The nurseries we supply sow their foam plug trays by hand, in wet plastic tunnels without electricity. We want to offer them an air-powered pick-and-place machine that sows these trays.

1. Volume: 20 machines a year.
2. Tray: foam, 494 x 286 x 40 mm, 7 cells across and 12 along at 40 mm pitch. The cells are 32 mm wide at the mouth. A tray filled level with compost weighs 3 kg. Trays of the same layout up to 70 mm tall must also run.
3. Sowing: one seed of 1 to 4 mm in every cell, dropped into a pressed hollow whose depth can be set from 5 to 7 mm.
4. Output: at least 120 trays an hour, with one person loading and unloading.
5. Supply: compressed air only, 6 bar through an 8 mm tube, at most 160 L/min. No mains and no batteries.
6. Surroundings: splashes, wet compost and seed dust. The machine is wiped down daily, and blocked seed passages must be cleared on the spot.
7. Place: it stands on an uneven floor within 1,500 x 700 mm and stays under 1,000 mm high at every setting. The operator sits, so trays should run 400 to 500 mm above the floor.
8. Mass: at most 50 kg, so that two people can move it.
9. Stopping: one stop button, which takes a 150 N blow of the hand. Neither releasing it nor the return of the air may start anything.
10. Trays: no seed may fall when no tray is in place, and no sown tray may be pushed off the end.
11. Making: we have a general metal and plastics shop with sawing, laser cutting, folding, welding, turning, milling, routing and printing. Outside firms mould, cast, forge, plate and paint for us, and the usual catalogues supply bought parts.

# The design

**What the tray and the clock demand**

1. At 120 trays an hour a tray has 30 s. Row by row, that is 2.5 s for each of 12 rows. Two filled trays weigh 6 kg. Sliding at a friction of 0.5 they need 6 x 9.81 x 0.5 = 29 N.

2. I sow one row of seven at a time. Picking all 84 seeds at once needs twelve times the suction. A row gets a venturi that draws 23 L/min, so a whole tray would want 276 L/min, against a supply of 160.

**Carrying seed from trough to cell**

3. Each seed hangs on a blunt 21-gauge needle with a 0.51 mm bore, smaller than the smallest seed. The needles sit on Luer tapers, so a blocked one is pulled off by hand. At 12 kPa a needle holds 0.204 mm² x 0.012 N/mm² = 2.45 mN. A 4 mm seed of about 0.04 g weighs 0.4 mN.

4. The needle tips travel about 190 mm from trough to cups. A straight carriage would need that stroke plus a second, vertical slide, both in seed dust. I swing the nozzle bar over the top instead, on two 76 mm arms through 180 degrees, with one rotary vane actuator.

5. Needles fixed to the arms would point upward at the cups. The bar therefore turns in bushes, and a 5 mm guide rod on it slides through a swivel on the control box. With the needles set 10 degrees off the rod, they lie 33 degrees below level in the trough and stand 4 degrees from upright in the cups. The rod slides 144 mm.

6. Torque: about 0.5 kg at 76 mm needs 0.37 N m to lift, and about as much again to reach 360 deg/s in 0.05 s. The actuator gives 3 N m at 5 bar and 3.6 at 6 bar; the coupling is rated at 4. The shaft is weakest at its 8 mm key seat. Taken as 6.8 mm round, it sees about 60 MPa at 3.6 N m. Stainless 304 yields in shear at about 120, but the bolts stop the arms twice a row, so the seat's notch and fatigue must still be worked out.

7. The box can hang up to 0.75 mm off the shaft's axis, so an Oldham coupling joins actuator and shaft. Two buffered bolts under the far arm end the stroke and set the needles' depth.

8. The trough is folded stainless on an acetal beam. Four rubber mounts keep the vibrator's shaking out of the frame.

**One set of pegs for hollow and feed**

9. A belt feed would need its own drive and row register. The pegs that press the hollows already enter every cell, so they also push the tray. One guided cylinder lifts them 30 mm and another steps them 55 mm.

10. The 55 mm comes from the tray. Rows are 40 mm apart, but 54 mm from the last row of one tray to the first row of the next. A tapered peg has about 8 mm of play each way in a cell. It runs 15 mm idle and pushes 40 mm, or runs 1 mm idle and pushes 54. Trays run end to end and no row is missed.

11. Forces: a 20 mm bore gives 314 mm² x 0.5 = 157 N for pushing, against 29 N. The pegs go down at only 1.5 bar. That is 47 N plus about 9 N of weight, or 8 N a peg. A batch's first tray takes that on a cell wall; if a trial shows marks in the foam, the pressure must come down. The pegs' 14 degree taper turns 29 N of push into 7 N of lift, which the 56 N holds down. Stalled at 6 bar, 188 N acts at the peg tips, 108 mm below the step cylinder's axis. Its two 12 mm guide rods then see 188 x 108 / (2 x 170 mm³) = 60 MPa.

**Standing low, wet and adjustable**

12. The bench is welded stainless tube, 1,240 mm or two and a half trays long, on levelling feet. Two flat bars carry the far feet 180 mm out, under the control box's back. Its bed is 290 mm wide for the 286 mm tray, which slides on two rails 443 mm above the floor.

13. Head and indexer clamp on 16 mm posts. Lead screws would add parts for a setting that changes only with the tray. The head can rise 79 mm and the indexer 51; a 70 mm tray needs 30. The head goes up first, because the guide rod's knob passes close to the indexer's crossbar.

14. The control box hangs behind the far posts and rises with the head, so the actuator stays in line and the gauges face the operator. Under the bench it would need a long drive to the shaft.

**Air as the only logic**

15. Roller valves at both ends of the swing, three delay valves and piloted valves run the sequence. Two swings of 0.55 s and delays of 0.5, 0.2 and 0.3 s make 2.1 s a row.

16. Three roller valves under the rails feel the trays. One enables the cycle, one gives suction only with a tray under the cups, and one halts the cycle while a sown tray lies at the end. The cycle button bypasses that last valve, so a folded stop closes the bed's end.

17. The stop makes a start valve drop out and vent the drives. That valve stays out until the cycle button is held. A folded brace leads a blow on the stop from the box's top into its side.

18. Working tubes are 4 mm; supply, suction, blow-off and indexer hoses are 8 mm. Tubes from the box to the bench hang in slack loops, so the head can rise.

**Making twenty a year**

- No piece repays a mould or die: even the cups number only 140 a year.
- Bench tubes and foot bars: sawn and drilled, welded and passivated.
- Plates, end stop, deck, trough, box and cover: laser-cut and folded. Holes smaller than the thickness are drilled.
- Posts, blocks, shaft and studs: turned from bar, so diameters and shoulders do the locating.
- Cups, pegs, swivel and bearing housings: turned acetal, which neither rusts nor needs oil.
- Arms, guide block and cam: milled and reamed.
- Bought: cylinders, actuator, valves, gauges, filters, bearings, bushes, needles and fittings.

**Assembly and service**

1. Weld the bench; fit rivet nuts, plugs, clips, feet and roller valves; bolt on the posts.
2. Build the nozzle bar into its arms, pin them to the shaft and press on the bearings.
3. Fix the rear tie, with its trough, to the near side. Put in the swing and close the far side.
4. Add deck, stops, cups and the shaft's half of the coupling, then lower the head onto its posts.
5. Fit out the box and hang it, which plugs the coupling together. Pass the guide rod through the swivel, connect the tubes inside the box and close its cover.
6. Lower the indexer onto its posts and connect its tubes.
7. In service, needles pull off, plugs at both ends of the nozzle bar unscrew once the arms are swung up clear of the side plates, though their heads are still smooth in the model and must get a slot, and a purge button blows the needles clear.

**Check against the brief**

- Trays: met. The bed leaves 2 mm each side, and both height ranges exceed the 30 mm needed.
- Single seeds of 1 to 4 mm: to be tested for each kind of seed.
- Hollow: met for the setting, 7 mm as set and 5 mm with the indexer 2 mm higher. Whether 8 N a peg presses compost that deep is to be tested; it limits how low the pegs' pressure may go.
- Output: 3,600 / (12 x 2.1) = 143 trays an hour by calculation; to be tested with one person loading and unloading.
- Air: estimated at 140 L/min; to be tested. No electricity: met.
- Wet surroundings: clearing the seed passages on the spot is met at the needles; the nozzle bar's plugs first need their slots. Daily wiping, and splashes and compost on the roller valves, still need a trial. Resistance to rust is to be tested: painted and plated steel needs touching up where it chips, and blackened or bare steel, such as the lift plate, arm screws and spring pins, needs oil.
- Size: met without the guards named below; still to be checked with them, shut and open. About 1,300 x 625 mm with hoses, and 897 mm to the top of the stop button with the head fully raised. On an uneven floor the feet screw out up to 28 mm more, which makes 925 mm and leaves 75 mm for the loop of the suction hose.
- Tray height: met, 443 mm.
- Mass: estimated at 46 kg before the guards named below; to be weighed with them.
- Stop and restart: met by the circuit. The 150 N blow is to be tested.
- Missing tray: met at the pick, because the roller valve under the cups then gives no suction. Missed if a tray is lifted out while the needles carry seed: the suction stops and that row falls. The roller valve must switch only the release, not the suction, so that without a tray the needles carry their seed back to the trough. The release delay's signal must branch ahead of that valve, because the return swing needs it with or without a tray. The branch, and a way for its tubes through the full box, are still to be worked out. A stop or an opened guard would still drop the row: is that acceptable?
- Full outfeed: met. In automatic running the roller valve halts the cycle. The cycle button bypasses it and would push the sown tray 40 mm further with each row, so the steel stop stands 10 mm past the halted tray and 20 mm above the rails. Stalled at 6 bar, the pegs bend it with 188 N x 18 mm / 120 mm³ = 28 MPa, against about 210 at which stainless 304 yields. At 5 bar they press 157 / 7 = 22 N on each cell's wall; whether the foam bears that unmarked is to be tested. A button held against a full bed also sows one row twice, so the operator must first lift the sown tray out over the stop. Once stalled, the pegs keep pressing: the stop button must then vent them before that tray is lifted, or the trays jump 40 - 10 = 30 mm.

**Weak spots I accept, save where a change or a question is named**

- The box hangs out behind the bench. With the far feet straight under their legs, an estimated 60 N level push at its top, or 54 N with the head fully raised, would lift the near feet. That is about 44 N m, while 150 N down on the stop would give only 19. The foot bars set the far feet 180 mm out, as far as the box's back. For the 45 kg that the machine weighs without them, that adds 45 x 9.81 x 0.18 = 79 N m, so lifting takes (44 + 79) / 0.82 m = 150 N with the head fully raised, for about 0.9 kg of steel. A harder push still tips it: can the buyer fix the near feet to the floor?
- In most rows seed lands 6 mm off the cell's centre, because the hollow lies where the pegs stop. Their 15 mm idle run also drags most hollows out into a short groove. When another tray follows, seed in a tray's last row lands 8 mm off, on the other side. The nurseries have yet to be asked whether this suits them.
- The swing has no brake and no guard. It pushes with 3 N m / 0.076 m = 39 N at the bar, and falls onto a buffer when vented. The needles, and the pegs with their 157 N, need clear hinged guards that drop out the start valve when opened; their mass and their room for hose and guide rod are to be worked out. The model that follows still lacks these guards, the change to the roller valve under the cups and the slots in the nozzle bar's plugs, and cannot be released without them.
- The last two rows of a batch need the cycle button.

design.py (build123d, millimetres) builds the pieces and their assembly, and ends with product, the parts list, where each made piece names the folder of its shop programs. Its other words: bodies: what moves as one, the first standing still; joins: how the copies of a body hold; joints: a tree, each at 0 in the pose drawn; after: joints that move first; holds_by: the pair that keeps a setting, or hand, or load; lifts_off: kept on by its weight, or free to be pulled out; stops: copies that meet at the end of a range; loops: pins that close a linkage; followers: pushed along until they touch; cables: drawn only; order: each copy with the way it comes from, and how far; show: about six seconds of the product at work; comes_out: pulls right out; carries: the load of its use; yearly: how many are made in a year; spec: the ratings, loads, sizes and flows of such a product; drives: what moves each axis; tools: tool points with their payload. Part 1 of 4:

FILE: design.py
"""Air-powered needle seeder for 84-cell foam plug trays."""

from math import asin, atan2, cos, degrees, dist, radians, sin, tan

from build123d import *


# X runs along the bench from the middle posts, Y across it from its middle; heights count from the bench top.
UP, DOWN, RIGHT, LEFT, BACK, FRONT = (0, 0, 1), (0, 0, -1), (1, 0, 0), (-1, 0, 0), (0, 1, 0), (0, -1, 0)
SIDES = (-1, 1)
ON = (Align.CENTER, Align.CENTER, Align.MIN)

# Threads and fits
COARSE = {3: 0.5, 4: 0.7, 5: 0.8, 6: 1, 8: 1.25, 12: 1.75}
FINE = 1
CLEAR = {3: 3.4, 4: 4.5, 5: 5.5, 6: 6.6, 8: 9}
DRILL_POINT = 118
LEAD_IN = 0.5
PLASTIC_PRESS, BARB, BARB_PLAY = 0.1, 0.3, 0.3  # acetal in a reamed hole, with a barb behind the plate

# Tray
PITCH, CELLS, ROWS = 40, 7, 12
TRAY_L, TRAY_W, TRAY_H = 494, 286, 40
TRAY_MARGIN = (TRAY_L - (ROWS - 1) * PITCH) // 2
CELL_D = 32
CELL_FLOOR_D, CELL_DEPTH, DRAIN_D = 18, 36, 8
ROW_YS = [(k - (CELLS - 1) / 2) * PITCH for k in range(CELLS)]

# Bench
BENCH_H, BENCH_X, BED_W = 470, -48, 290
BENCH_L = 1240
TUBE_WALL, TUBE_R = 2, 2.5
LEDGE_W, LEDGE_H, EDGE_W = 50, 25, 25
LEDGE_Y = (BED_W + LEDGE_W) / 2
LEG_W, LEG_Y, LEG_SPAN = 25, 180, 752
LEG_XS = [BENCH_X + s * LEG_SPAN / 2 for s in SIDES]
LEG_PLATE_T, LEG_PLATE_Z, FOOT_THREAD = 12, 32 - BENCH_H, 12
FOOT_OUT = 180  # sets the far feet out under the control box's back
LEG_L = -LEDGE_H - LEG_PLATE_Z - LEG_PLATE_T
RAIL_W, RAIL_H, RAIL_Y, RAIL_TOP = 20, 15, 52, -27
END_STOP_T, END_STOP_FLATS, END_STOP_BENDS = 3, (30, 23), (90,)
END_STOP_W, END_STOP_OUT, END_STOP_NOTCH = 2 * RAIL_Y - RAIL_W, 4, 2  # its face stands 4 mm past the rails' ends
CROSS_W, BRACE_Z = 25, -328
CROSS_L, BRACE_L = 2 * LEG_Y - LEG_W, LEG_SPAN - LEG_W
CROSS_Z = RAIL_TOP - RAIL_H - CROSS_W / 2
VENT_D = 3  # lets the air out of a tube that is welded shut
RIVET_NUT_D, RIVET_NUT_L = 9, 14
SMALL_NUT_D, SMALL_NUT_L, TRAY_VALVE_SCREWS = 6, 10, (-12, 12)
CLIP_XS, CLIP_REACH, CLIP_D, CLIP_T = (-260, -190, -60, 230, 490), 10, 11, 2  # hose clips under the far edge
CLIP_TURN = 30  # the last clip leads the indexer's hose out past the far edge, clear of incoming trays
RAIL_CLIP_XS = (-320, -90)  # hose clips under the near rail
CLIP_Z = -LEDGE_H - CLIP_D / 2
EDGE_SPARE_X, EDGE_SPARE_D = -215, 5

# Posts and clamp blocks
POST_D, POST_TOP, POST_CHAMFER = 16, 155, 1
POST_SPIGOT_D, POST_SPIGOT_L = 12, 3  # plug-welded from below
HEAD_POST_XS, INDEX_POST_X = (-265, 0), 178
POST_XS = (*HEAD_POST_XS, INDEX_POST_X)
POST_Y = BED_W / 2 + LEDGE_W + EDGE_W / 2
POST_FOOT_L, POST_FOOT_T, FOOT_BOLT_SPAN = 66, 5, 46
FOOT_HOLE = 8  # lets each post be set 1 mm either way
FOOT_BOLT_XS = [x + s * FOOT_BOLT_SPAN / 2 for x in POST_XS for s in SIDES]
BLOCK_W, BLOCK_H, BLOCK_BORE, BLOCK_CROWN_D, BLOCK_CROWN_H = 30, 48, 16.1, 26, 9
BLOCK_SCREW_ZS = (-12, 12)
HEAD_BLOCK_Z, INDEX_BLOCK_Z = 66, 94
CLAMP_TOP = POST_TOP - 10  # the highest place at which a clamp screw still bears

# Swing: the arms carry the nozzle bar over the top, and the guide rod steers its needles
PIVOT_X, PIVOT_Z, ARM_R, ARM_DIP, SWING = -65, 70, 76, 3, 180
SWIVEL_X, SWIVEL_Z = 17, 134
BAR_X, BAR_Z = PIVOT_X - ARM_R * cos(radians(ARM_DIP)), PIVOT_Z - ARM_R * sin(radians(ARM_DIP))
ROD_ANGLE = degrees(atan2(SWIVEL_Z - BAR_Z, SWIVEL_X - BAR_X))
SWIVEL_REACH = dist((PIVOT_X, PIVOT_Z), (SWIVEL_X, SWIVEL_Z))
ROD_SLIDE = dist((BAR_X, BAR_Z), (SWIVEL_X, SWIVEL_Z)) - (SWIVEL_REACH - ARM_R)
NEEDLE_SET = 10  # from the guide rod to the needles
NEEDLE_ANGLE = ROD_ANGLE + NEEDLE_SET

# Head frame
PLATE_X, PLATE_L, PLATE_Z, PLATE_H, PLATE_T = -132, 306, 59, 60, 6
PLATE_OUT = POST_Y - BLOCK_W / 2
PLATE_IN = PLATE_OUT - PLATE_T
SHELF_W, SHELF_T = 20, 5
STITCHES, STITCH_L, STITCH_GAP = 3, 20, 3
SHELF_Y, SHELF_TOP = PLATE_IN - SHELF_W / 2, PLATE_Z - PLATE_H / 2 + SHELF_T
TIE_L = 2 * PLATE_IN  # its ends space and square the side plates
SPAN_L = TIE_L - 1
PIN_D, PIN_BORE, TIE_PIN_L = 3, 1.8, 8  # ISO 8752 spring pins in the tie and the arms
BEAM_X, TIE_W, TIE_T, TIE_SCREWS = -257, 40, 4, (-10, 10)
TIE_CLIP_YS, TUBE_CLIP_D = (-25, 130), 7  # clips under the tie keep the vibrator's tube off the tray
TIE_CLIP_Z = SHELF_TOP - TUBE_CLIP_D / 2
DECK_X, DECK_T, DECK_FLATS, DECK_BENDS = -156, 1.5, (137, 7), (90,)
DECK_SCREW_XS = (-112, -50)
CLEAT_X, CLEAT_L, CLEAT_W, CLEAT_T = sum(DECK_SCREW_XS) / 2, 122, 15, 8
BUFFER_XS, BUFFER_D, BUFFER_T, BUFFER_L, BUFFER_LUG = (-122, -30), 8, 2.5, 20, 13  # swing stops under the far arm
CUP_X, CUP_BAR_W, CUP_BAR_T = 13, 28, 6
SHELF_SCREW_XS = (*(BEAM_X + x for x in TIE_SCREWS), *DECK_SCREW_XS, CUP_X)
CUP_D, CUP_H, CUP_MOUTH, CUP_FLARE = 27, 7, 20, 1
CUP_SEAT_D, CUP_SPOUT_D, CUP_THROAT, CUP_DROP = 16, 12, 8, 24
CUP_WELL, CUP_FUNNEL_ZS = 13, (5, 1, -8, -15)  # leaves room for a 5 mm seed on the needle
CUP_OUTSIDE = [(CUP_SPOUT_D, -CUP_DROP), (CUP_SPOUT_D, -2.5 * CUP_BAR_T), (CUP_SEAT_D + 2 * BARB, -CUP_BAR_T - 1), (CUP_SEAT_D + 2 * BARB, 0), (CUP_D, 0), (CUP_D, CUP_H)]
CUP_INSIDE = [(CUP_MOUTH + 2 * CUP_FLARE, CUP_H), (CUP_MOUTH, CUP_H - CUP_FLARE), *zip((CUP_MOUTH, CUP_WELL, CUP_WELL, CUP_THROAT), CUP_FUNNEL_ZS), (CUP_THROAT, -CUP_DROP)]

# Trough
ISOLATOR_D, ISOLATOR_H, ISOLATOR_STUD = 10, 10, 10
ISOLATORS = [(x, y) for x in (-10, 10) for y in (-105, 105)]
BEAM_W, BEAM_H, BEAM_L, BEAM_THREAD_L = 30, 25, 300, 12
BEAM_Z = SHELF_TOP + TIE_T + ISOLATOR_H
BEAM_SPARE_D, BEAM_SPARE_DEPTH = 5, 6
BEAM_SPARE_HOLES = [((8, -BEAM_L / 2, 18), BACK), ((0, 115, BEAM_H), DOWN)]
TROUGH_T, TROUGH_FLATS, TROUGH_BENDS = 1, (23, 69, 8), (84, 51)
TROUGH_L, TROUGH_X, TROUGH_TOP = BEAM_L - 2 * TROUGH_T, BEAM_X + BEAM_W / 2, BEAM_Z + BEAM_H
TROUGH_END = [(0, 0), (0, -26), (72, -34), (79, -27), (79, -18), (61, 0)]
TROUGH_SCREW_YS, TROUGH_SCREW_Z = (-129, -43, 43, 129), 63
BRACKET_W, BRACKET_T, BRACKET_FLATS, BRACKET_BENDS = 70, 3, (21, 69, 28), (105, 80)
BRACKET_BOLTS = [(-6, -22), (-6, 22)]
VIBRATOR_ALONG, VIBRATOR_SCREW_YS = 34, (-24, 24)

# Pivot shaft and bearings
SHAFT_D, JOURNAL_D, JOURNAL_PRESS, SHAFT_PLAY, FLAT_DEPTH, FLAT_L = 10, 8, 0.006, 0.03, 1, 10
BEARING_D, BEARING_W, INNER_RING_D = 19, 6, 11.5  # sealed 698-2RS ball bearing on a k6 seat, shut in between two shoulders
HOUSING_D, HOUSING_L, HOUSING_FLANGE_D, HOUSING_FLANGE_T, HOUSING_HOLE = 25, 9, 32, 2, 9
HOUSING_RELIEF_D, HOUSING_RELIEF = 15, 1
HOUSING_SEAT_D = BEARING_D + 0.08  # closes to the bearing's size as the housing is pressed into its plate
HOUSING_OUTSIDE = [(HOUSING_D - 2 * BARB, HOUSING_L), (HOUSING_D + 2 * BARB, PLATE_T + 1), (HOUSING_D + 2 * BARB, 0), (HOUSING_FLANGE_D, 0), (HOUSING_FLANGE_D, -HOUSING_FLANGE_T)]
SHOULDER_Y = PLATE_OUT - HOUSING_L
# An Oldham coupling takes up the 0.75 mm by which the box can hang off the shaft's axis
COUPLING_D, COUPLING_Y = 25, 224
HUB_L, HUB_GAP, DISC_PLAY, TENON_W, TENON_H = 12, 10, 0.2, 6, 4
HUB_COLLAR_L, HUB_SLIT, HUB_SCREW_L = 8, 1, 10
HUB_SCREW = (8.7, -3, HUB_COLLAR_L / 2 - HUB_L)
KEY_L, KEY_W, KEY_SEAT, KEY_WAY = 10, {8: 2, 10: 3}, {8: 1.2, 10: 1.8}, {8: 1, 10: 1.4}  # DIN 6885 parallel keys by shaft diameter
KEY_YS = [COUPLING_Y + s * (HUB_GAP / 2 + HUB_L - KEY_L / 2) for s in SIDES]
SHAFT_ENDS = (-PLATE_OUT - HOUSING_FLANGE_T, COUPLING_Y - HUB_GAP / 2)
ARM_W, ARM_T, ARM_END = 22, 10, 12
ARM_YS = (-145, 162)  # the far arm stands in from its side plate, to leave room for the guide block and its plug

# Nozzle bar and its guide
BAR_D, END_PLAY = 14, 0.5
BAR_WALL, BAR_FLAT, SEAL_T = 4, 1.2, 1
BAR_SEAT = BAR_D / 2 - BAR_FLAT
BAR_JOURNAL_D, BAR_JOURNAL_LS = BAR_D - SHAFT_PLAY, (14, 24)  # the tube's ends are turned for the bushes and the guide block
BUSH_D, BUSH_L, BUSH_FLANGE_D, BUSH_FLANGE_T, BUSH_PRESS = 16, 12, 22, 1, 0.07  # ISO 3547 flanged bush
GUIDE_T, GUIDE_NOSE = 10, 15
GUIDE_SEAT, GUIDE_FLAT_L = 6.5, 7  # the flat on the bar that clocks the guide block
GUIDE_Y = ARM_YS[1] + (ARM_T + GUIDE_T) / 2 + BUSH_FLANGE_T + END_PLAY
BAR_ENDS = (ARM_YS[0] - ARM_T / 2 - BUSH_FLANGE_T - END_PLAY + SEAL_T, GUIDE_Y + GUIDE_T / 2 - SEAL_T + 0.2)
BAR_FEED_Y, BAR_FEED_FLAT = 32, 18
PLUG_THREAD, PLUG_L, PLUG_HEAD_D, PLUG_HEAD_T, PLUG_TAP_L = 10, 12, 18, 3, 13
PLUG_RELIEF_D, RELIEF_W = 8.4, 2
NEEDLE_REACH, NEEDLE_D, NEEDLE_BORE, NEEDLE_SEAT = 40, 0.82, 0.51, 12.5  # 21 gauge
LUER_D, LUER_L, LUER_TAPER, LUER_HEX = 4, 8.5, 0.06, 4  # ISO 80369-7 Luer slip
ROD_D, ROD_START, ROD_L, ROD_THREADS = 5, 8, 206, (11, 16)
SLEEVE_BORE, SLEEVE_L, KNOB_D, KNOB_L, KNOB_CHAMFER = 4.8, 18, 18, 15, 1
KNOB_START = ROD_START + ROD_L - KNOB_L
SWIVEL_D, SWIVEL_NOSE, SWIVEL_TAIL, SWIVEL_EYE = 16, 11, 22, 5.1
SWIVEL_BORE, SWIVEL_BORE_L, SWIVEL_PLAY = 8, 13, 0.06
STUD_D = 14
STUD_PIN_L, STUD_THREAD, STUD_THREAD_L, STUD_RELIEF_D = 12, 8, 17, 6.2

# Control box
SPACER_D, SPACER_L, PAD_D, PAD_T = 22, 23, 28, 1.5
SPACER_Z = HEAD_BLOCK_Z + BLOCK_SCREW_ZS[1]
BOX_W, BOX_H, BOX_DEPTH, BOX_T = 334, 255, 115, 1.5
BOX_X, BOX_Y, BOX_Z = -133, POST_Y + BLOCK_W / 2 + SPACER_L + PAD_T, 144
BOX_LEFT, BOX_RIGHT, BOX_FLOOR, BOX_TOP = BOX_X - BOX_W / 2, BOX_X + BOX_W / 2, BOX_Z - BOX_H / 2, BOX_Z + BOX_H / 2
STUD_L = BOX_Y - GUIDE_Y - SWIVEL_TAIL - END_PLAY
CORNER_GAP, CORNER_RELIEF = 0.2, 1.5  # the box's corner seams are welded shut before coating, but drawn open
COVER_LIP, COVER_PLAY, COVER_SCREW_IN, COVER_SCREW_XS = 16, 0.4, 9.5, (-110, 110)  # the cover sits inside the walls and braces them
COVER_SIDE_DROPS, COVER_VENT = (22, 112), (-110, -80, 20)  # the vent lets the exhaust out and takes a finger
COVER_W, COVER_H = BOX_W - 2 * (BOX_T + COVER_PLAY), BOX_H - 2 * (BOX_T + COVER_PLAY)
COVER_Y = BOX_Y + BOX_DEPTH
TAPPING_PILOT, TAPPING_CLEAR = 2.8, 4
GAUGE_D, GAUGE_DEPTH, GAUGE_Z, GAUGE_STEM_L = 100, 36, 178, 78
GAUGE_XS = [BOX_X + s * 65 for s in SIDES]
GAUGE_SCREWS = (-25, 25)
CONTROL_Z, SELECTOR_X, CONTROL_XS = 243, -252, [-198 + 44 * k for k in range(5)]
SELECTOR_THREAD, CONTROL_THREAD = 16, 12
GROMMET_HOLE, GROMMET_D, GROMMET_BORE = 14, 18, 10
GAUGE_GROMMET = (-137, 55)
FILTER_Y, FILTER_Z, REGULATOR_Y, REGULATOR_Z, UNIT_OFFSET = 328, 232, 292, 216, 35
UNIT_SCREWS = [(-31, -9), (-31, 9)]
COCK_Y, COCK_Z, COCK_SCREWS = 304, 68, (-18, 18)
STOP_X, STOP_Y, STOP_SCREWS, STOP_HOLE = 0, 305, (-24, 24), 34
SUPPLY_GROMMET, BLAST_GROMMET, SADDLE_SCREW = (263, 128), (272, 172), (277, 148)
SADDLE_T = 3  # the screw holds a saddle for the tubes' tie
FLOOR_GROMMET_Y, FLOOR_GROMMET_XS = 335, (-215, -180, -145, -8, -50, -250)

# Inside the box
VALVE_PLATE_W, VALVE_PLATE_H, VALVE_PLATE_T, VALVE_PLATE_Z = 324, 198, 6, 123
VALVE_Y = BOX_Y + BOX_T + VALVE_PLATE_T
KNEE_T, KNEE_W, KNEE_FLATS, KNEE_BENDS = 2, 64, (54, 52), (90,)
KNEE_X = BOX_RIGHT - BOX_T - 2 * KNEE_T - KNEE_FLATS[0]
# Holes in the corner brace: flat, distance along it, distance across, diameter
KNEE_HOLES = [(0, STOP_X - KNEE_X, 0, STOP_HOLE), *((0, STOP_X - KNEE_X, y, CLEAR[4]) for y in STOP_SCREWS),
               *((1, BOX_TOP - BOX_T - 2 * KNEE_T - FILTER_Z - z, STOP_Y - FILTER_Y - y, CLEAR[4]) for y, z in UNIT_SCREWS)]
VALVE_H, SOCKET_L, TUBE_D, HOSE_D = 20, 8, 4, 8
INLET, OUTLET, SECOND_INLET = 1, 2, 3  # ISO 11727 port numbers
ACTUATOR_D, ACTUATOR_L, ACTUATOR_PILOT, ACTUATOR_PCD, ACTUATOR_WINDOW = 63, 44, 25, 56, 34
ACTUATOR_SCREWS = [(ACTUATOR_PCD / 2 * sin(radians(a)), ACTUATOR_PCD / 2 * cos(radians(a))) for a in (0, 120, 240)]
ACTUATOR_SHAFT_D, ACTUATOR_PORT_ANGLE, ACTUATOR_PORT_Y = 10, 25, 30
TRIP_PLATE_L, TRIP_PLATE_W, TRIP_PLATE_T, TRIP_PLATE_HOLE, TRIP_PLATE_SCREWS = 104, 56, 3, 14, (-21, 21)
TRIP_AT, TRIP_H, TRIP_SCREWS, TRIP_PORTS = 38.5, 13, [(-6, -10), (-6, 10)], {INLET: (5, 6), OUTLET: (5, -6)}
TRIP_Y = VALVE_Y + ACTUATOR_L + TRIP_PLATE_T
CAM_R, CAM_LIFT, CAM_NOSE_R, CAM_T, ROLLER_D = 12, 3, 7, 8, 8
TRIP_TRAVEL, TRIP_GAP = 3, 0.5  # the cam presses 2.5 of the 3 mm; the valves switch at half travel
TRIP_PRESS = CAM_LIFT - TRIP_GAP
# Units on the valve plate: span of the two screws, then the sockets (along, across, tube)
DISTRIBUTOR = 100, {"in": (37, 0, HOSE_D), "indexer": (-37, 0, HOSE_D), **{k + 1: (12 * (k // 2) - 18, 12 * (k % 2) - 6, TUBE_D) for k in range(8)}}
SWING_VALVE = 46, {"P": (0, 6, TUBE_D), "A": (-12, -5, TUBE_D), "B": (12, -5, TUBE_D), "B2": (12, 6, TUBE_D), "to cups": (-37, 0, TUBE_D), "to trough": (37, 0, TUBE_D)}
START_VALVE = 52, {"P": (13, 7, HOSE_D), "A": (-13, 7, HOSE_D), "live": (-12, -8, TUBE_D), "pilot": (0, -8, TUBE_D), "through": (12, -8, TUBE_D)}
VACUUM_VALVE = 52, {"venturi": (-13, 0, HOSE_D), "pilot": (0, 0, TUBE_D), "filter": (13, 0, HOSE_D)}
BLAST_VALVE = 48, {"P": (-14, 0, TUBE_D), "pilot": (-3, 0, TUBE_D), "A": (11, 0, HOSE_D)}
DELAY_VALVE = 44, {"in": (-12, 0, TUBE_D), "out": (12, 0, TUBE_D)}
SHUTTLE_VALVE = 44, {"trip": (-11, 5, TUBE_D), "through": (0, 5, TUBE_D), "button": (11, 5, TUBE_D), 1: (-6, -5, TUBE_D), 2: (6, -5, TUBE_D)}
VENTURI = 48, {"P": (-14, 0, TUBE_D), "gauge": (-3, 0, TUBE_D), "V": (11, 0, HOSE_D)}
RESERVOIR = 84, {"out": (-20, 0, TUBE_D), "in": (0, 0, TUBE_D), "gauge": (20, 0, TUBE_D)}
UNITS = {"distributor": (DISTRIBUTOR, -208, 140), "swing": (SWING_VALVE, -70, 146), "vacuum": (VACUUM_VALVE, -260, 204), "blast": (BLAST_VALVE, -75, 204),
         "pick delay": (DELAY_VALVE, -228, 98), "drop delay": (DELAY_VALVE, -158, 98), "shuttle": (SHUTTLE_VALVE, -133, 174), "venturi": (VENTURI, -178, 204),
         "reservoir": (RESERVOIR, -222, 48), "release delay": (DELAY_VALVE, 0, 204), "start": (START_VALVE, -262, 172)}
VALVE_SCREWS = [(x + s * kind[0] / 2, z) for kind, x, z in UNITS.values() for s in SIDES]
# Holes through both the box's front and the valve plate: x, z, diameter
SHARED_HOLES = [*((x, SPACER_Z, CLEAR[6]) for x in HEAD_POST_XS), *((PIVOT_X + x, PIVOT_Z + z, CLEAR[5]) for x, z in ACTUATOR_SCREWS),
                *((x + u, GAUGE_Z, CLEAR[4]) for x in GAUGE_XS for u in GAUGE_SCREWS), (SWIVEL_X, SWIVEL_Z, STUD_THREAD + 0.3)]
FRONT_HOLES = [(x - BOX_X, BOX_Z - z, d) for x, z, d in (*SHARED_HOLES, (PIVOT_X, PIVOT_Z, ACTUATOR_WINDOW), (*GAUGE_GROMMET, GROMMET_HOLE),
               (SELECTOR_X, CONTROL_Z, SELECTOR_THREAD + 0.4), *((x, CONTROL_Z, CONTROL_THREAD + 0.4) for x in CONTROL_XS))]
COVER_SCREWS = [*((wall, x) for wall in (90, 270) for x in COVER_SCREW_XS), *((wall, s * drop) for wall, s in zip((180, 0), SIDES) for drop in COVER_SIDE_DROPS)]
# Holes in the walls: the wall's direction in degrees, distance along it, distance from the front, diameter
WALL_HOLES = [
    *((0, BOX_Z - z, y - BOX_Y, d) for y, z, d in (*((FILTER_Y + u, FILTER_Z + v, CLEAR[4]) for u, v in UNIT_SCREWS), (*BLAST_GROMMET, GROMMET_HOLE),
                                                   (*SADDLE_SCREW, CLEAR[4]), (COCK_Y, COCK_Z, 11), *((COCK_Y + u, COCK_Z, CLEAR[4]) for u in COCK_SCREWS))),
    *((180, z - BOX_Z, y - BOX_Y, d) for y, z, d in (*((REGULATOR_Y + u, REGULATOR_Z + v, CLEAR[4]) for u, v in UNIT_SCREWS), (*SUPPLY_GROMMET, GROMMET_HOLE))),
    *((90, BOX_X - x, FLOOR_GROMMET_Y - BOX_Y, GROMMET_HOLE) for x in FLOOR_GROMMET_XS),
    (270, STOP_X - BOX_X, STOP_Y - BOX_Y, STOP_HOLE), *((270, STOP_X - BOX_X, STOP_Y + v - BOX_Y, CLEAR[4]) for v in STOP_SCREWS),
    *((wall, x, COVER_Y - COVER_SCREW_IN - BOX_Y, TAPPING_CLEAR) for wall, x in COVER_SCREWS)]
COVER_HOLES = [(wall, -x, COVER_SCREW_IN, TAPPING_PILOT) for wall, x in COVER_SCREWS]

# Indexer
CROSSBAR_W, CROSSBAR_T, CROSSBAR_TOP, PLATFORM_L, PLATFORM_W = 30, 5, 97, 97, 90
WING_L, WING_Y = 60, 84  # carries the index valves
TAB_H = 42
CYLINDER_W, CYLINDER_BORE, PISTON_ROD_D, GUIDE_ROD_D, GUIDE_ROD_Y = 84, 20, 10, 12, 27
TOOL_PLATE_W, TOOL_PLATE_T, TOOL_PLATE_GAP, CYLINDER_SCREW_Y, CYLINDER_PORT_Y = 80, 10, 2, 15.5, -31
STEP_X, STEP_L, STEP_H, STEP_PORTS = 165, 95, 34, (15, 86)
STEP_STROKE = 2 * TRAY_MARGIN + 1  # reaches from the last row of one tray into the first row of the next
STEP_REBATE, BALL_PLUG_D, STEP_END_HOLES = (2, 3), 2.5, [(11, -17), (-11, -17), (11, 17)]
STEP_SCREWS = (22, 76)
STEP_Z = CROSSBAR_TOP + STEP_H / 2
STEP_PLATE_X = STEP_X - STEP_STROKE - TOOL_PLATE_GAP
PLATE_SCREW_YS, PLATE_SCREW_L = (-33, 33), 10
LIFT_Z, LIFT_L, LIFT_H, LIFT_STROKE, LIFT_PORTS = 82, 61, 44, 30, (9, 52)
LIFT_X = STEP_PLATE_X - TOOL_PLATE_T - LIFT_H / 2
LIFT_PLATE_Z = LIFT_Z - LIFT_STROKE - TOOL_PLATE_GAP
TOOL_SCREWS = [(u, s * CYLINDER_SCREW_Y) for u in (-9, 9) for s in SIDES]
PEG_X, INDEX_BAR_L, INDEX_SCREW_YS = 51, 304, (-52, 52)
CORNER_SCREWS = [(-4, s * 68) for s in SIDES]
ADAPTER_T, ADAPTER_L, ADAPTER_W, ADAPTER_CORNER = 3, 150, 55, 26
ADAPTER_Z = LIFT_PLATE_Z - TOOL_PLATE_T - ADAPTER_T
BAR_NUT_D, BAR_NUT_L = 7, 10
PEG_D = 20
PEG_L, PEG_TIP_D, PEG_TIP_R, PEG_THREAD_L = 16, 12, 2, 10.5  # the point, which presses a 7 mm hollow
PEG_LAG = 8  # from a pushing peg back to its cell's centre
INDEX_VALVE_X, INDEX_VALVE_Y, INDEX_VALVE_SCREWS = 193, 64, (-20, 20)
TRAY_X = PEG_X + PEG_LAG - PITCH / 2
# Roller valves under the rails: just behind a tray whose last row is on the pegs, under the cups, and at the end of the bed
TRAY_VALVE_X, OUTFEED_VALVE_X = PEG_X + PEG_LAG + TRAY_MARGIN + 5, -640
ROLLER_VALVE_XS = (TRAY_VALVE_X, CUP_X, OUTFEED_VALVE_X)
RAIL_HOLE_XS = [*(x + u for x in ROLLER_VALVE_XS for u in TRAY_VALVE_SCREWS), *RAIL_CLIP_XS]


# ---------------------------------------------------------------- features that many pieces share

def boss(d, length, start=(0, 0, 0), way=UP, mode=Mode.ADD):
    with Locations(Plane(start, z_dir=way)):
        Cylinder(d / 2, length, align=ON, mode=mode)


def bore(d, length, start=(0, 0, 0), way=UP):
    boss(d, length, start, way, Mode.SUBTRACT)


def drill_tip(d):
    return d / 2 / tan(radians(DRILL_POINT / 2))


def drilled(d, depth, start, way):
    """A blind hole that ends in the drill's point."""
    bore(d, depth, start, way)
    with Locations(Plane(Vector(start) + Vector(way) * depth, z_dir=way)):
        Cone(d / 2, 0, drill_tip(d), align=ON, mode=Mode.SUBTRACT)


def tapped(d, depth, start, way, pitch=None):
    """A blind thread, drilled three pitches deeper."""
    pitch = pitch or COARSE[d]
    drilled(d - pitch, depth + 3 * pitch, start, way)
    bore(d, depth, start, way)


def lead_in(d, start, way):
    """The chamfer at the mouth of a bore."""
    with Locations(Plane(start, z_dir=way)):
        Cone(d / 2 + LEAD_IN, d / 2 - LEAD_IN, 2 * LEAD_IN, align=ON, mode=Mode.SUBTRACT)


def pad(length, width, height, start=(0, 0, 0), r=0, mode=Mode.ADD):
    with BuildSketch(Plane(start)) as outline:
        RectangleRounded(length, width, r) if r else Rectangle(length, width)
    extrude(outline.sketch, height, mode=mode)


def hexagon(flats, height, start=(0, 0, 0), way=UP, mode=Mode.ADD):
    with BuildSketch(Plane(start, z_dir=way)) as outline:
        RegularPolygon(flats / 2, 6, major_radius=False)
    extrude(outline.sketch, height, mode=mode)


def turned(*steps, mode=Mode.ADD):
    """A body about Z through steps of (diameter, z)."""
    with BuildSketch(Plane.XZ) as half:
        with BuildLine():
            Polyline((0, steps[0][1]), *((d / 2, z) for d, z in steps), (0, steps[-1][1]), close=True)
        make_face()
    revolve(half.sketch, Axis.Z, mode=mode)


def barbed_seat(hole, z0, z1):
    """The recess behind a barb, which is pressed into a plate's hole."""
    with BuildSketch(Plane.XY.offset(z0)) as ring:
        Circle(hole / 2 + 2 * BARB)
        Circle((hole + PLASTIC_PRESS) / 2, mode=Mode.SUBTRACT)
    extrude(ring.sketch, z1 - z0, mode=Mode.SUBTRACT)


def key_seat(d, z, way):
    """In a shaft along Z, open toward that way."""
    with BuildSketch(Plane(Vector(way) * (d / 2 - KEY_SEAT[d]) + Vector(0, 0, z), UP, way)) as slot:
        SlotOverall(KEY_L, KEY_W[d])
    extrude(slot.sketch, KEY_W[d], mode=Mode.SUBTRACT)


def holes(d, places):
    """Round holes in the sketch."""
    with Locations(*places):
        Circle(d / 2, mode=Mode.SUBTRACT)


def box_tube(width, height, length):
    """Rectangular tube along X, about its middle."""
    with BuildSketch(Plane.YZ) as ring:
        RectangleRounded(width, height, TUBE_R)
        RectangleRounded(width - 2 * TUBE_WALL, height - 2 * TUBE_WALL, TUBE_R - TUBE_WALL, mode=Mode.SUBTRACT)
    extrude(ring.sketch, length / 2, both=True)


def legs(flats, bends, t):
    """Where each flat of a folded strip begins, on its underside. The inner radius is one thickness."""
    places = [Location()]
    for flat, angle in zip(flats, bends):
        places.append(places[-1] * Pos(flat, 0, 2 * t) * Rot(0, -angle, 0) * Pos(0, 0, -2 * t))
    return places


def fold(place, width, t, angle):
    """The bend that begins at a place on a sheet's underside."""
    with BuildSketch(Plane(place * Pos(0, 0, t / 2) * Plane.YZ.location)) as cut:
        Rectangle(width, t)
    revolve(cut.sketch, Axis((0, 0, 2 * t), FRONT).located(place), angle)


def folded_strip(flats, bends, t, width):
    places = legs(flats, bends, t)
    for k, (place, flat) in enumerate(zip(places, flats)):
        with Locations(place):
            Box(flat, width, t, align=(Align.MIN, Align.CENTER, Align.MIN))
        if k < len(bends):
            fold(place * Pos(flat, 0, 0), width, t, bends[k])


def folded_pan(length, width, depth, wall_holes):
    """A sheet with four walls folded up, which meet corner to corner."""
    t = BOX_T
    pad(length - 4 * t, width - 4 * t, t)
    for angle, out, side in ((0, length, width), (90, width, length), (180, length, width), (270, width, length)):
        fold(Rot(0, 0, angle) * Pos(out / 2 - 2 * t, 0, 0), side - 4 * t, t, 90)
        with Locations(Rot(0, 0, angle) * Pos((out - t) / 2, 0, 2 * t)):
            Box(t, side - 4 * t, CORNER_RELIEF, align=ON)
            with Locations((0, 0, CORNER_RELIEF)):
                Box(t, side - 2 * (t + CORNER_GAP), depth - 2 * t - CORNER_RELIEF, align=ON)
        for wall, along, high, d in wall_holes:
            if wall == angle:
                with Locations(Rot(0, 0, angle) * Pos(out / 2, along, high) * Rot(0, 90, 0)):
                    Cylinder(d / 2, 3 * t, mode=Mode.SUBTRACT)


# ---------------------------------------------------------------- bench

def make_ledge():
    with BuildPart() as ledge:
        box_tube(LEDGE_W, LEDGE_H, BENCH_L)
    return ledge.part


def make_edge_tube():
    with BuildPart() as tube:
        box_tube(EDGE_W, LEDGE_H, BENCH_L)
        for x in FOOT_BOLT_XS:
            bore(RIVET_NUT_D, LEDGE_H, (x - BENCH_X, 0, 0))
        bore(EDGE_SPARE_D, LEDGE_H, (EDGE_SPARE_X - BENCH_X, 0, 0))
        for x in CLIP_XS:  # in the near tube these stay open as drains
            bore(SMALL_NUT_D, LEDGE_H, (x - BENCH_X, 0, 0), DOWN)
    return tube.part


def make_leg():
    with BuildPart() as leg:
        box_tube(LEG_W, LEG_W, LEG_L)
    return leg.part


def make_leg_plate():
    with BuildPart() as plate:
        with BuildSketch():
            RectangleRounded(LEG_W, LEG_W, TUBE_R)
            holes(FOOT_THREAD, [(0, 0)])
        extrude(amount=LEG_PLATE_T)
    return plate.part


def make_foot_bar():
    """Closes a far leg and carries its foot out, so that the control box can't tip the bench."""
    with BuildPart() as bar:
        with BuildSketch():
            with Locations((0, FOOT_OUT / 2)):
                RectangleRounded(LEG_W, LEG_W + FOOT_OUT, TUBE_R)
            holes(FOOT_THREAD, [(0, FOOT_OUT)])
        extrude(amount=LEG_PLATE_T)
    return bar.part


def make_cross_tube():
    with BuildPart() as tube:
        box_tube(CROSS_W, CROSS_W, CROSS_L)
        bore(VENT_D, CROSS_W, way=DOWN)
    return tube.part


def make_long_brace():
    with BuildPart() as tube:
        box_tube(CROSS_W, CROSS_W, BRACE_L)
        bore(VENT_D, CROSS_W, way=DOWN)
    return tube.part


def make_rail():
    with BuildPart() as rail:
        box_tube(RAIL_W, RAIL_H, BENCH_L)
        for x in RAIL_HOLE_XS:  # either rail can take the roller valves and clips
            bore(SMALL_NUT_D, RAIL_H, (x - BENCH_X, 0, 0), DOWN)
    return rail.part


def make_end_stop():
    """Keeps a sown tray on the bed. It is notched past the rails' ends, to let their plugs in."""
    with BuildPart() as stop:
        folded_strip(END_STOP_FLATS, END_STOP_BENDS, END_STOP_T, END_STOP_W)
        with Locations(*[(END_STOP_FLATS[0] + END_STOP_T - END_STOP_OUT, s * END_STOP_W / 2, 0) for s in SIDES]):
            Box(20, 2 * END_STOP_NOTCH, 80, align=(Align.MIN, Align.CENTER, Align.CENTER), mode=Mode.SUBTRACT)
    return stop.part


def make_post():
    length = POST_TOP - POST_FOOT_T
    with BuildPart() as post:
        boss(POST_D, length)
        chamfer(post.edges().sort_by(Axis.Z)[-1], POST_CHAMFER)
        boss(POST_SPIGOT_D, POST_SPIGOT_L, way=DOWN)
        chamfer(post.edges().sort_by(Axis.Z)[0], LEAD_IN)
    return post.part


def make_post_foot():
    with BuildPart() as foot:
        with BuildSketch():
            RectangleRounded(POST_FOOT_L, EDGE_W, 1.5)
            holes(POST_SPIGOT_D + 0.3, [(0, 0)])
            holes(FOOT_HOLE, [(s * FOOT_BOLT_SPAN / 2, 0) for s in SIDES])
        extrude(amount=POST_FOOT_T)
    return foot.part


def make_clamp_block():
    """Square bar with turned crowns. The plate is screwed to its +Y face; the clamp screw enters from +X."""
    top, slope = BLOCK_H / 2, BLOCK_CROWN_H
    with BuildPart() as block:
        Box(BLOCK_W, BLOCK_W, BLOCK_H)
        turned((BLOCK_CROWN_D, -top), (BLOCK_CROWN_D + 2 * slope, slope - top), (BLOCK_CROWN_D + 2 * slope, top - slope), (BLOCK_CROWN_D, top), mode=Mode.INTERSECT)
        Hole(BLOCK_BORE / 2)
        for s in SIDES:
            lead_in(BLOCK_BORE, (0, 0, s * top), (0, 0, -s))
        bore(6, BLOCK_W, way=RIGHT)
        for z in BLOCK_SCREW_ZS:
            bore(6, BLOCK_W, (0, 0, z), BACK)
    return block.part


def make_index_block():
    """A clamp block whose tapping holes are drilled right through."""
    with BuildPart() as block:
        add(make_clamp_block())
        for z in BLOCK_SCREW_ZS:
            bore(6 - COARSE[6], BLOCK_W, (0, 0, z), FRONT)
    return block.part


def make_box_block():
    """A clamp block that is tapped right through, to carry the control box."""
    with BuildPart() as block:
        add(make_clamp_block())
        for z in BLOCK_SCREW_ZS:
            bore(6, BLOCK_W, (0, 0, z), FRONT)
    return block.part


# ---------------------------------------------------------------- head

def make_side_plate():
    with BuildPart() as plate:
        with BuildSketch():
            RectangleRounded(PLATE_L, PLATE_H, 2)
            holes(HOUSING_D, [(PIVOT_X - PLATE_X, PIVOT_Z - PLATE_Z)])
            holes(CLEAR[6], [(x - PLATE_X, HEAD_BLOCK_Z + z - PLATE_Z) for x in HEAD_POST_XS for z in BLOCK_SCREW_ZS])
        extrude(amount=PLATE_T)
    return plate.part


def make_shelf():
    """It meets its side plate on three short lands, which are stitch-welded from below."""
    step = (PLATE_L - STITCH_L) / (STITCHES - 1)
    with BuildPart() as shelf:
        with BuildSketch():
            Rectangle(PLATE_L, SHELF_W)
            with Locations((0, SHELF_W / 2)), GridLocations(step, 0, STITCHES - 1, 1):
                RectangleRounded(step - STITCH_L, 2 * STITCH_GAP, 2, mode=Mode.SUBTRACT)
            holes(5, [(x - PLATE_X, 0) for x in SHELF_SCREW_XS])
            holes(PIN_D, [(BEAM_X - PLATE_X, 0)])
        extrude(amount=SHELF_T)
    return shelf.part


def make_bearing_housing():
    """Once it is pressed into the side plate, the bearing's outer ring is a push fit in it."""
    with BuildPart() as housing:
        turned(*HOUSING_OUTSIDE)
        barbed_seat(HOUSING_D, 0, PLATE_T + BARB_PLAY)
        chamfer(housing.edges().sort_by(Axis.Z)[0], LEAD_IN)
        Hole(HOUSING_HOLE / 2)
        bore(HOUSING_SEAT_D, BEARING_W, (0, 0, HOUSING_L), DOWN)
        bore(HOUSING_RELIEF_D, BEARING_W + HOUSING_RELIEF, (0, 0, HOUSING_L), DOWN)
        lead_in(HOUSING_SEAT_D, (0, 0, HOUSING_L), DOWN)
    return housing.part


def make_rear_tie():
    with BuildPart() as tie:
        with BuildSketch():
            RectangleRounded(TIE_W, TIE_L, 2)
            holes(PIN_D, [(0, s * SHELF_Y) for s in SIDES])
            holes(CLEAR[5], [(x, s * SHELF_Y) for x in TIE_SCREWS for s in SIDES])
            holes(CLEAR[4], ISOLATORS)
            holes(4, [(CLIP_REACH, y) for y in TIE_CLIP_YS])
        extrude(amount=TIE_T)
    return tie.part


def make_deck():
    """Keeps stray seed off the tray between the trough and the cups."""
    with BuildPart() as deck:
        folded_strip(DECK_FLATS, DECK_BENDS, DECK_T, SPAN_L)
        with Locations(*[(x - DECK_X, s * SHELF_Y) for x in DECK_SCREW_XS for s in SIDES], *[(x - DECK_X, ARM_YS[1]) for x in BUFFER_XS]):
            Hole(CLEAR[5] / 2)
    return deck.part


def make_deck_cleat():
    with BuildPart() as cleat:
        with BuildSketch():
            Rectangle(CLEAT_L, CLEAT_W)
            holes(CLEAR[5], [(x - CLEAT_X, 0) for x in DECK_SCREW_XS])
        extrude(amount=CLEAT_T)
    return cleat.part


def make_stop_cleat():
    """The far cleat, with a lug for each of the swing's stop bolts."""
    reach = SHELF_Y - ARM_YS[1]
    with BuildPart() as cleat:
        with BuildSketch() as outline:
            Rectangle(CLEAT_L, CLEAT_W)
            with Locations(*[(x - CLEAT_X, 0) for x in BUFFER_XS]):
                Rectangle(BUFFER_LUG, reach + BUFFER_LUG / 2, align=(Align.CENTER, Align.MAX))
            fillet(outline.vertices(), 1.5)
            holes(CLEAR[5], [(x - CLEAT_X, 0) for x in DECK_SCREW_XS])
            holes(5, [(x - CLEAT_X, -reach) for x in BUFFER_XS])
        extrude(amount=CLEAT_T)
    return cleat.part


def make_cup_bar():
    with BuildPart() as bar:
        with BuildSketch():
            RectangleRounded(CUP_BAR_W, SPAN_L, 2)
            holes(CUP_SEAT_D, [(0, y) for y in ROW_YS])
            holes(CLEAR[5], [(0, s * SHELF_Y) for s in SIDES])
        extrude(amount=CUP_BAR_T)
    return bar.part


def make_cup():
    """A funnel whose spout ends 3 mm above the tray."""
    with BuildPart() as cup:
        turned(*CUP_OUTSIDE)
        chamfer(cup.edges().sort_by(Axis.Z)[-1], LEAD_IN)
        barbed_seat(CUP_SEAT_D, -CUP_BAR_T - BARB_PLAY, 0)
        turned(*CUP_INSIDE, mode=Mode.SUBTRACT)
    return cup.part


def make_trough_beam():
    with BuildPart() as beam:
        Box(BEAM_W, BEAM_L, BEAM_H, align=ON)
        for y in TROUGH_SCREW_YS:
            bore(CLEAR[4], BEAM_W, (BEAM_W / 2, y, TROUGH_SCREW_Z - BEAM_Z), LEFT)
        for x, y in ISOLATORS:
            tapped(4, BEAM_THREAD_L, (x, y, 0), UP)
        with Locations(*BRACKET_BOLTS):
            Hole(CLEAR[4] / 2)
        for start, way in BEAM_SPARE_HOLES:
            drilled(BEAM_SPARE_D, BEAM_SPARE_DEPTH, start, way)
    return beam.part


def make_trough():
    with BuildPart() as trough:
        folded_strip(TROUGH_FLATS, TROUGH_BENDS, TROUGH_T, TROUGH_L)
        for y in TROUGH_SCREW_YS:
            bore(CLEAR[4], TROUGH_T, (TROUGH_TOP - TROUGH_SCREW_Z, y, 0))
    return trough.part


def make_trough_end():
    with BuildPart() as end:
        with BuildSketch() as outline:
            Polygon(*TROUGH_END, align=None)
            fillet(outline.vertices().filter_by(lambda v: v.X > 0), 2)
        extrude(amount=TROUGH_T)
    return end.part


def vibrator_seat():
    """On the outer face of the bracket's upright."""
    return legs(BRACKET_FLATS, BRACKET_BENDS, BRACKET_T)[1] * Pos(VIBRATOR_ALONG, 0, 0)


def make_vibrator_bracket():
    with BuildPart() as bracket:
        folded_strip(BRACKET_FLATS, BRACKET_BENDS, BRACKET_T, BRACKET_W)
        for x, y in BRACKET_BOLTS:
            bore(CLEAR[4], BRACKET_T, (x + BEAM_W / 2, y, 0))
        with Locations(*[vibrator_seat() * Pos(0, y, 0) for y in VIBRATOR_SCREW_YS]):
            Cylinder(CLEAR[4] / 2, 3 * BRACKET_T, mode=Mode.SUBTRACT)
    return bracket.part


# ---------------------------------------------------------------- swing

def make_pivot_shaft():
    """Along Z. The arms' flats face +X, the coupling's key seat -X."""
    (near, far), seat, tail = SHAFT_ENDS, JOURNAL_D + JOURNAL_PRESS, JOURNAL_D - SHAFT_PLAY
    with BuildPart() as shaft:
        turned((seat, near), (seat, -SHOULDER_Y), (SHAFT_D, -SHOULDER_Y), (SHAFT_D, SHOULDER_Y), (seat, SHOULDER_Y), (seat, PLATE_OUT - 1), (tail, PLATE_OUT), (tail, far))
        ends = shaft.edges().sort_by(Axis.Z)
        chamfer([ends[0], ends[-1]], LEAD_IN)
        with Locations(*[(SHAFT_D / 2, 0, y) for y in ARM_YS]):
            Box(2 * FLAT_DEPTH, SHAFT_D, FLAT_L, mode=Mode.SUBTRACT)
        for y in ARM_YS:
            bore(PIN_D, 2 * SHAFT_D, (0, -SHAFT_D, y), BACK)
        key_seat(JOURNAL_D, KEY_YS[0], LEFT)
    return shaft.part


def make_arm():
    with BuildPart() as arm:
        pad(ARM_R + 2 * ARM_END, ARM_W, ARM_T, (-ARM_R / 2, 0, -ARM_T / 2), r=3)
        for x, d in ((0, SHAFT_D), (-ARM_R, BUSH_D)):
            bore(d, ARM_T, (x, 0, ARM_T / 2), DOWN)
            for s in SIDES:
                lead_in(d, (x, 0, s * ARM_T / 2), (0, 0, -s))
        bore(5, ARM_END, way=RIGHT)
        bore(PIN_D, ARM_W, (0, -ARM_W / 2, 0), BACK)
    return arm.part


def make_nozzle_bar():
    """Along Y, with the needles' seats below and the hose's seat on top."""
    near, far = BAR_ENDS
    with BuildPart() as bar:
        boss(BAR_JOURNAL_D, far - near, (0, near, 0), BACK)
        chamfer(bar.edges().filter_by(GeomType.CIRCLE), LEAD_IN)
        boss(BAR_D, far - near - sum(BAR_JOURNAL_LS), (0, near + BAR_JOURNAL_LS[0], 0), BACK)
        bore(BAR_D - 2 * BAR_WALL, far - near, (0, near, 0), BACK)
        for y in ROW_YS:
            pad(BAR_D, FLAT_L, -BAR_WALL, (0, y, -BAR_SEAT), mode=Mode.SUBTRACT)
            bore(5, BAR_D, (0, y, 0), DOWN)
        pad(BAR_D, BAR_FEED_FLAT, BAR_WALL, (0, BAR_FEED_Y, BAR_SEAT), mode=Mode.SUBTRACT)
        bore(6, BAR_D, (0, BAR_FEED_Y, 0))
        with Locations(Rot(0, NEEDLE_SET - 90, 0) * Pos(0, GUIDE_Y, GUIDE_SEAT)):
            Box(BAR_D, GUIDE_FLAT_L, BAR_WALL, align=ON, mode=Mode.SUBTRACT)
        tapped(PLUG_THREAD, PLUG_TAP_L, (0, near, 0), BACK, FINE)
        tapped(PLUG_THREAD, PLUG_TAP_L, (0, far, 0), FRONT, FINE)
    return bar.part


def make_bar_plug():
    """Comes out for cleaning; its head bears on a sealing washer."""
    with BuildPart() as plug:
        turned((PLUG_RELIEF_D, -PLUG_L), (PLUG_THREAD, (PLUG_THREAD - PLUG_RELIEF_D) / 2 - PLUG_L), (PLUG_THREAD, -RELIEF_W), (PLUG_RELIEF_D, -RELIEF_W), (PLUG_RELIEF_D, 0))
        boss(PLUG_HEAD_D, PLUG_HEAD_T)
        chamfer(plug.edges().sort_by(Axis.Z)[-1], LEAD_IN)
    return plug.part


def make_guide_block():
    with BuildPart() as block:
        pad(GUIDE_NOSE + ARM_W / 2, ARM_W, GUIDE_T, ((GUIDE_NOSE - ARM_W / 2) / 2, 0, -GUIDE_T / 2), r=3)
        Hole(BAR_D / 2)
        for s in SIDES:
            lead_in(BAR_D, (0, 0, s * GUIDE_T / 2), (0, 0, -s))
        bore(ROD_D, GUIDE_NOSE, way=RIGHT)
        bore(4, ARM_W, way=FRONT)
    return block.part


def make_guide_rod():
    with BuildPart() as rod:
        boss(ROD_D, ROD_L)
        chamfer(rod.edges().filter_by(GeomType.CIRCLE), LEAD_IN)
    return rod.part


def make_rod_knob():
    with BuildPart() as knob:
        boss(KNOB_D, KNOB_L)
        chamfer(knob.edges().filter_by(GeomType.CIRCLE), KNOB_CHAMFER)
        Hole(ROD_D / 2)
    return knob.part


def make_swivel():
    with BuildPart() as swivel:
        boss(SWIVEL_D, SWIVEL_NOSE + SWIVEL_TAIL, (0, 0, -SWIVEL_NOSE))
        chamfer(swivel.edges().filter_by(GeomType.CIRCLE), KNOB_CHAMFER)
        bore(SWIVEL_BORE, SWIVEL_BORE_L, (0, 0, SWIVEL_TAIL), DOWN)
        lead_in(SWIVEL_BORE, (0, 0, SWIVEL_TAIL), DOWN)
        bore(SWIVEL_EYE, 2 * SWIVEL_D, (-SWIVEL_D, 0, 0), RIGHT)
    return swivel.part


def make_swivel_stud():
    with BuildPart() as stud:
        boss(STUD_D, STUD_L)
        chamfer(stud.edges().sort_by(Axis.Z)[-1], LEAD_IN)
        boss(SWIVEL_BORE - SWIVEL_PLAY, STUD_PIN_L, (0, 0, STUD_L))
        chamfer(stud.edges().sort_by(Axis.Z)[-1], LEAD_IN)
        turned((STUD_RELIEF_D, -STUD_THREAD_L), (STUD_THREAD, (STUD_THREAD - STUD_RELIEF_D) / 2 - STUD_THREAD_L), (STUD_THREAD, -RELIEF_W), (STUD_RELIEF_D, -RELIEF_W), (STUD_RELIEF_D, 0))
    return stud.part


# ---------------------------------------------------------------- control box

def make_box_spacer():
    with BuildPart() as spacer:
        boss(SPACER_D, SPACER_L)
        chamfer(spacer.edges().filter_by(GeomType.CIRCLE), LEAD_IN)
        Hole(CLEAR[6] / 2)
    return spacer.part


def make_spacer_pad():
    with BuildPart() as ring:
        with BuildSketch():
            Circle(PAD_D / 2)
            holes(CLEAR[6], [(0, 0)])
        extrude(amount=PAD_T)
    return ring.part


def make_control_box():
    with BuildPart() as box:
        folded_pan(BOX_W, BOX_H, BOX_DEPTH, WALL_HOLES)
        for x, y, d in FRONT_HOLES:
            bore(d, BOX_T, (x, y, 0))
    return box.part


def make_rear_cover():
    with BuildPart() as cover:
        folded_pan(COVER_W, COVER_H, COVER_LIP, COVER_HOLES)
        bore(COVER_VENT[2], BOX_T, (*COVER_VENT[:2], 0))
    return cover.part


def make_corner_brace():
    """Leads a blow on the stop button from the box's top into its side"""
    with BuildPart() as brace:
        folded_strip(KNEE_FLATS, KNEE_BENDS, KNEE_T, KNEE_W)
        for flat, x, y, d in KNEE_HOLES:
            with Locations(legs(KNEE_FLATS, KNEE_BENDS, KNEE_T)[flat] * Pos(x, y, 0)):
                Cylinder(d / 2, 3 * KNEE_T, mode=Mode.SUBTRACT)
    return brace.part


def on_valve_plate(x, z):
    return x - BOX_X, VALVE_PLATE_Z - z


def make_valve_plate():
    """Carries the valves and the actuator, and stiffens the box's front"""
    with BuildPart() as plate:
        with BuildSketch():
            RectangleRounded(VALVE_PLATE_W, VALVE_PLATE_H, 5)
            for x, z, d in (*SHARED_HOLES, (PIVOT_X, PIVOT_Z, ACTUATOR_PILOT + 0.3), (*GAUGE_GROMMET, GROMMET_D + 4)):
                holes(d, [on_valve_plate(x, z)])
            holes(4, [on_valve_plate(x, z) for x, z in VALVE_SCREWS])
        extrude(amount=VALVE_PLATE_T)
    return plate.part


def make_trip_plate():
    """Holds the two end-of-swing valves on the actuator's back"""
    with BuildPart() as plate:
        with BuildSketch():
            RectangleRounded(TRIP_PLATE_L, TRIP_PLATE_W, 10)
            holes(TRIP_PLATE_HOLE, [(0, 0)])
            holes(CLEAR[4], [(0, y) for y in TRIP_PLATE_SCREWS])
            holes(3, [(s * (TRIP_AT + x), y) for s in SIDES for x, y in TRIP_SCREWS])
        extrude(amount=TRIP_PLATE_T)
    return plate.part


def make_trip_cam():
    """A tangent cam whose nose points to -X"""
    nose = CAM_R + CAM_LIFT - CAM_NOSE_R
    flank = asin((CAM_R - CAM_NOSE_R) / nose)
    with BuildPart() as cam:
        with BuildSketch():
            with BuildLine():
                heel = [(-CAM_R * sin(flank), s * CAM_R * cos(flank)) for s in SIDES]
                toe = [(-nose - CAM_NOSE_R * sin(flank), s * CAM_NOSE_R * cos(flank)) for s in SIDES]
                ThreePointArc(heel[0], (CAM_R, 0), heel[1])
                Line(heel[1], toe[1])
                ThreePointArc(toe[1], (-CAM_R - CAM_LIFT, 0), toe[0])
                Line(toe[0], heel[0])
            make_face()
        extrude(amount=CAM_T / 2, both=True)
        Hole(ACTUATOR_SHAFT_D / 2)
        for s in SIDES:
            lead_in(ACTUATOR_SHAFT_D, (0, 0, s * CAM_T / 2), (0, 0, -s))
        bore(4, 2 * CAM_R, way=FRONT)
    return cam.part

# ---------------------------------------------------------------- indexer

def make_crossbar():
    with BuildPart() as bar:
        with BuildSketch() as outline:
            Rectangle(CROSSBAR_W, 2 * PLATE_IN)
            with Locations((-CROSSBAR_W / 2, 0)):
                Rectangle(PLATFORM_L, PLATFORM_W, align=(Align.MIN, Align.CENTER))
                Rectangle(WING_L, WING_Y, align=(Align.MIN, Align.MIN))
            fillet(outline.vertices().filter_by(lambda v: v.X > 0 and abs(v.Y) < PLATE_IN - 1), 2.5)
            holes(CLEAR[5], [(STEP_X + x - INDEX_POST_X, s * CYLINDER_SCREW_Y) for x in STEP_SCREWS for s in SIDES])
            holes(CLEAR[4], [(INDEX_VALVE_X + x - INDEX_POST_X, INDEX_VALVE_Y) for x in INDEX_VALVE_SCREWS])
        extrude(amount=CROSSBAR_T)
    return bar.part


def make_crossbar_tab():
    with BuildPart() as tab:
        with BuildSketch():
            RectangleRounded(CROSSBAR_W, TAB_H, 2)
            holes(CLEAR[6], [(0, z) for z in BLOCK_SCREW_ZS])
        extrude(amount=PLATE_T)
    return tab.part


def make_adapter_plate():
    """Its origin lies over the pegs."""
    with BuildPart() as plate:
        with BuildSketch() as outline:
            with Locations(((ADAPTER_W - RAIL_W) / 2, 0)):
                Rectangle(ADAPTER_W, ADAPTER_L)
            chamfer(outline.vertices().group_by(Axis.X)[-1], ADAPTER_CORNER)
            fillet(outline.vertices(), 3)
            holes(CLEAR[5], [*((0, y) for y in INDEX_SCREW_YS), *((LIFT_X - PEG_X + x, y) for x, y in TOOL_SCREWS)])
            holes(CLEAR[3], CORNER_SCREWS)
        extrude(amount=ADAPTER_T)
    return plate.part


def make_index_bar():
    with BuildPart() as bar:
        box_tube(RAIL_W, RAIL_H, INDEX_BAR_L)
        for x in ROW_YS:
            bore(BAR_NUT_D, RAIL_H, (x, 0, 0), DOWN)
        for x in INDEX_SCREW_YS:
            bore(BAR_NUT_D, RAIL_H, (x, 0, 0))
        for across, x in CORNER_SCREWS:
            bore(3, RAIL_H, (x, -across, 0))
    return bar.part


def make_peg():
    """Presses the seed hollow, and pushes the tray on by its cell's wall, whose slope it follows."""
    with BuildPart() as peg:
        turned((PEG_TIP_D, -PEG_L), (PEG_D, 0))
        fillet(peg.edges().sort_by(Axis.Z)[0], PEG_TIP_R)
        tapped(5, PEG_THREAD_L, (0, 0, 0), DOWN)
    return peg.part


# ---------------------------------------------------------------- standard parts

CAP_HEAD = {3: (5.5, 2.5), 4: (7, 3), 5: (8.5, 4), 6: (10, 5)}  # ISO 4762: head, key
BUTTON_HEAD = {5: (9.5, 2.75, 3), 6: (10.5, 3.3, 4)}  # ISO 7380: head, height, key
PAN_HEAD = {3.5: (6.6, 2.9), 4: (8, 3.1)}  # ISO 7045: head, height
HEX_HEAD = {5: 3.5, 6: 4}  # ISO 4017: height
FLATS = {4: 7, 5: 8, 6: 10, 8: 13, 12: 18}
NUT_H = {4: 3.2, 5: 4.7, 8: 6.8, 12: 6}  # ISO 4032; M12 is the thin ISO 4035
LOCK_NUT_H, THIN_NUT_H = 5, 2.5  # ISO 10511 M4, ISO 4035 M5
WASHER_T, WASHER_M5_T, WASHER_M4_T, WIDE_WASHER_T = 1.6, 1, 0.8, 1.2


def shank(d, length):
    turned((d - 2 * LEAD_IN, -length), (d, LEAD_IN - length), (d, 0))


def crowned_hexagon(flats, height):
    hexagon(flats, height)
    turned((flats, 0), (1.2 * flats, 0.06 * flats), (1.2 * flats, height - 0.06 * flats), (flats, height), mode=Mode.INTERSECT)


def make_cap_screw(d, length):
    head, key = CAP_HEAD[d]
    with BuildPart() as screw:
        boss(head, d)
        chamfer(screw.edges().sort_by(Axis.Z)[-1], d / 10)
        hexagon(key, 0.55 * d, (0, 0, d), DOWN, Mode.SUBTRACT)
        shank(d, length)
    return screw.part


def make_button_screw(d, length):
    head, height, key = BUTTON_HEAD[d]
    with BuildPart() as screw:
        boss(head, height)
        fillet(screw.edges().sort_by(Axis.Z)[-1], 0.85 * height)
        hexagon(key, 0.6 * height, (0, 0, height), DOWN, Mode.SUBTRACT)
        shank(d, length)
    return screw.part


def make_pan_screw(d, length, point=0):
    head, height = PAN_HEAD[d]
    with BuildPart() as screw:
        boss(head, height)
        fillet(screw.edges().sort_by(Axis.Z)[-1], height / 2)
        for size in ((d, 1), (1, d)):
            pad(*size, -0.6 * height, (0, 0, height), mode=Mode.SUBTRACT)
        turned((d / 5, -length), (d, point - length), (d, 0)) if point else shank(d, length)
    return screw.part


def make_hex_bolt(d, length):
    with BuildPart() as bolt:
        crowned_hexagon(FLATS[d], HEX_HEAD[d])
        shank(d, length)
    return bolt.part


def make_set_screw(d, length):
    with BuildPart() as screw:
        shank(d, length)
        hexagon(d / 2, d / 2, way=DOWN, mode=Mode.SUBTRACT)
    return screw.part
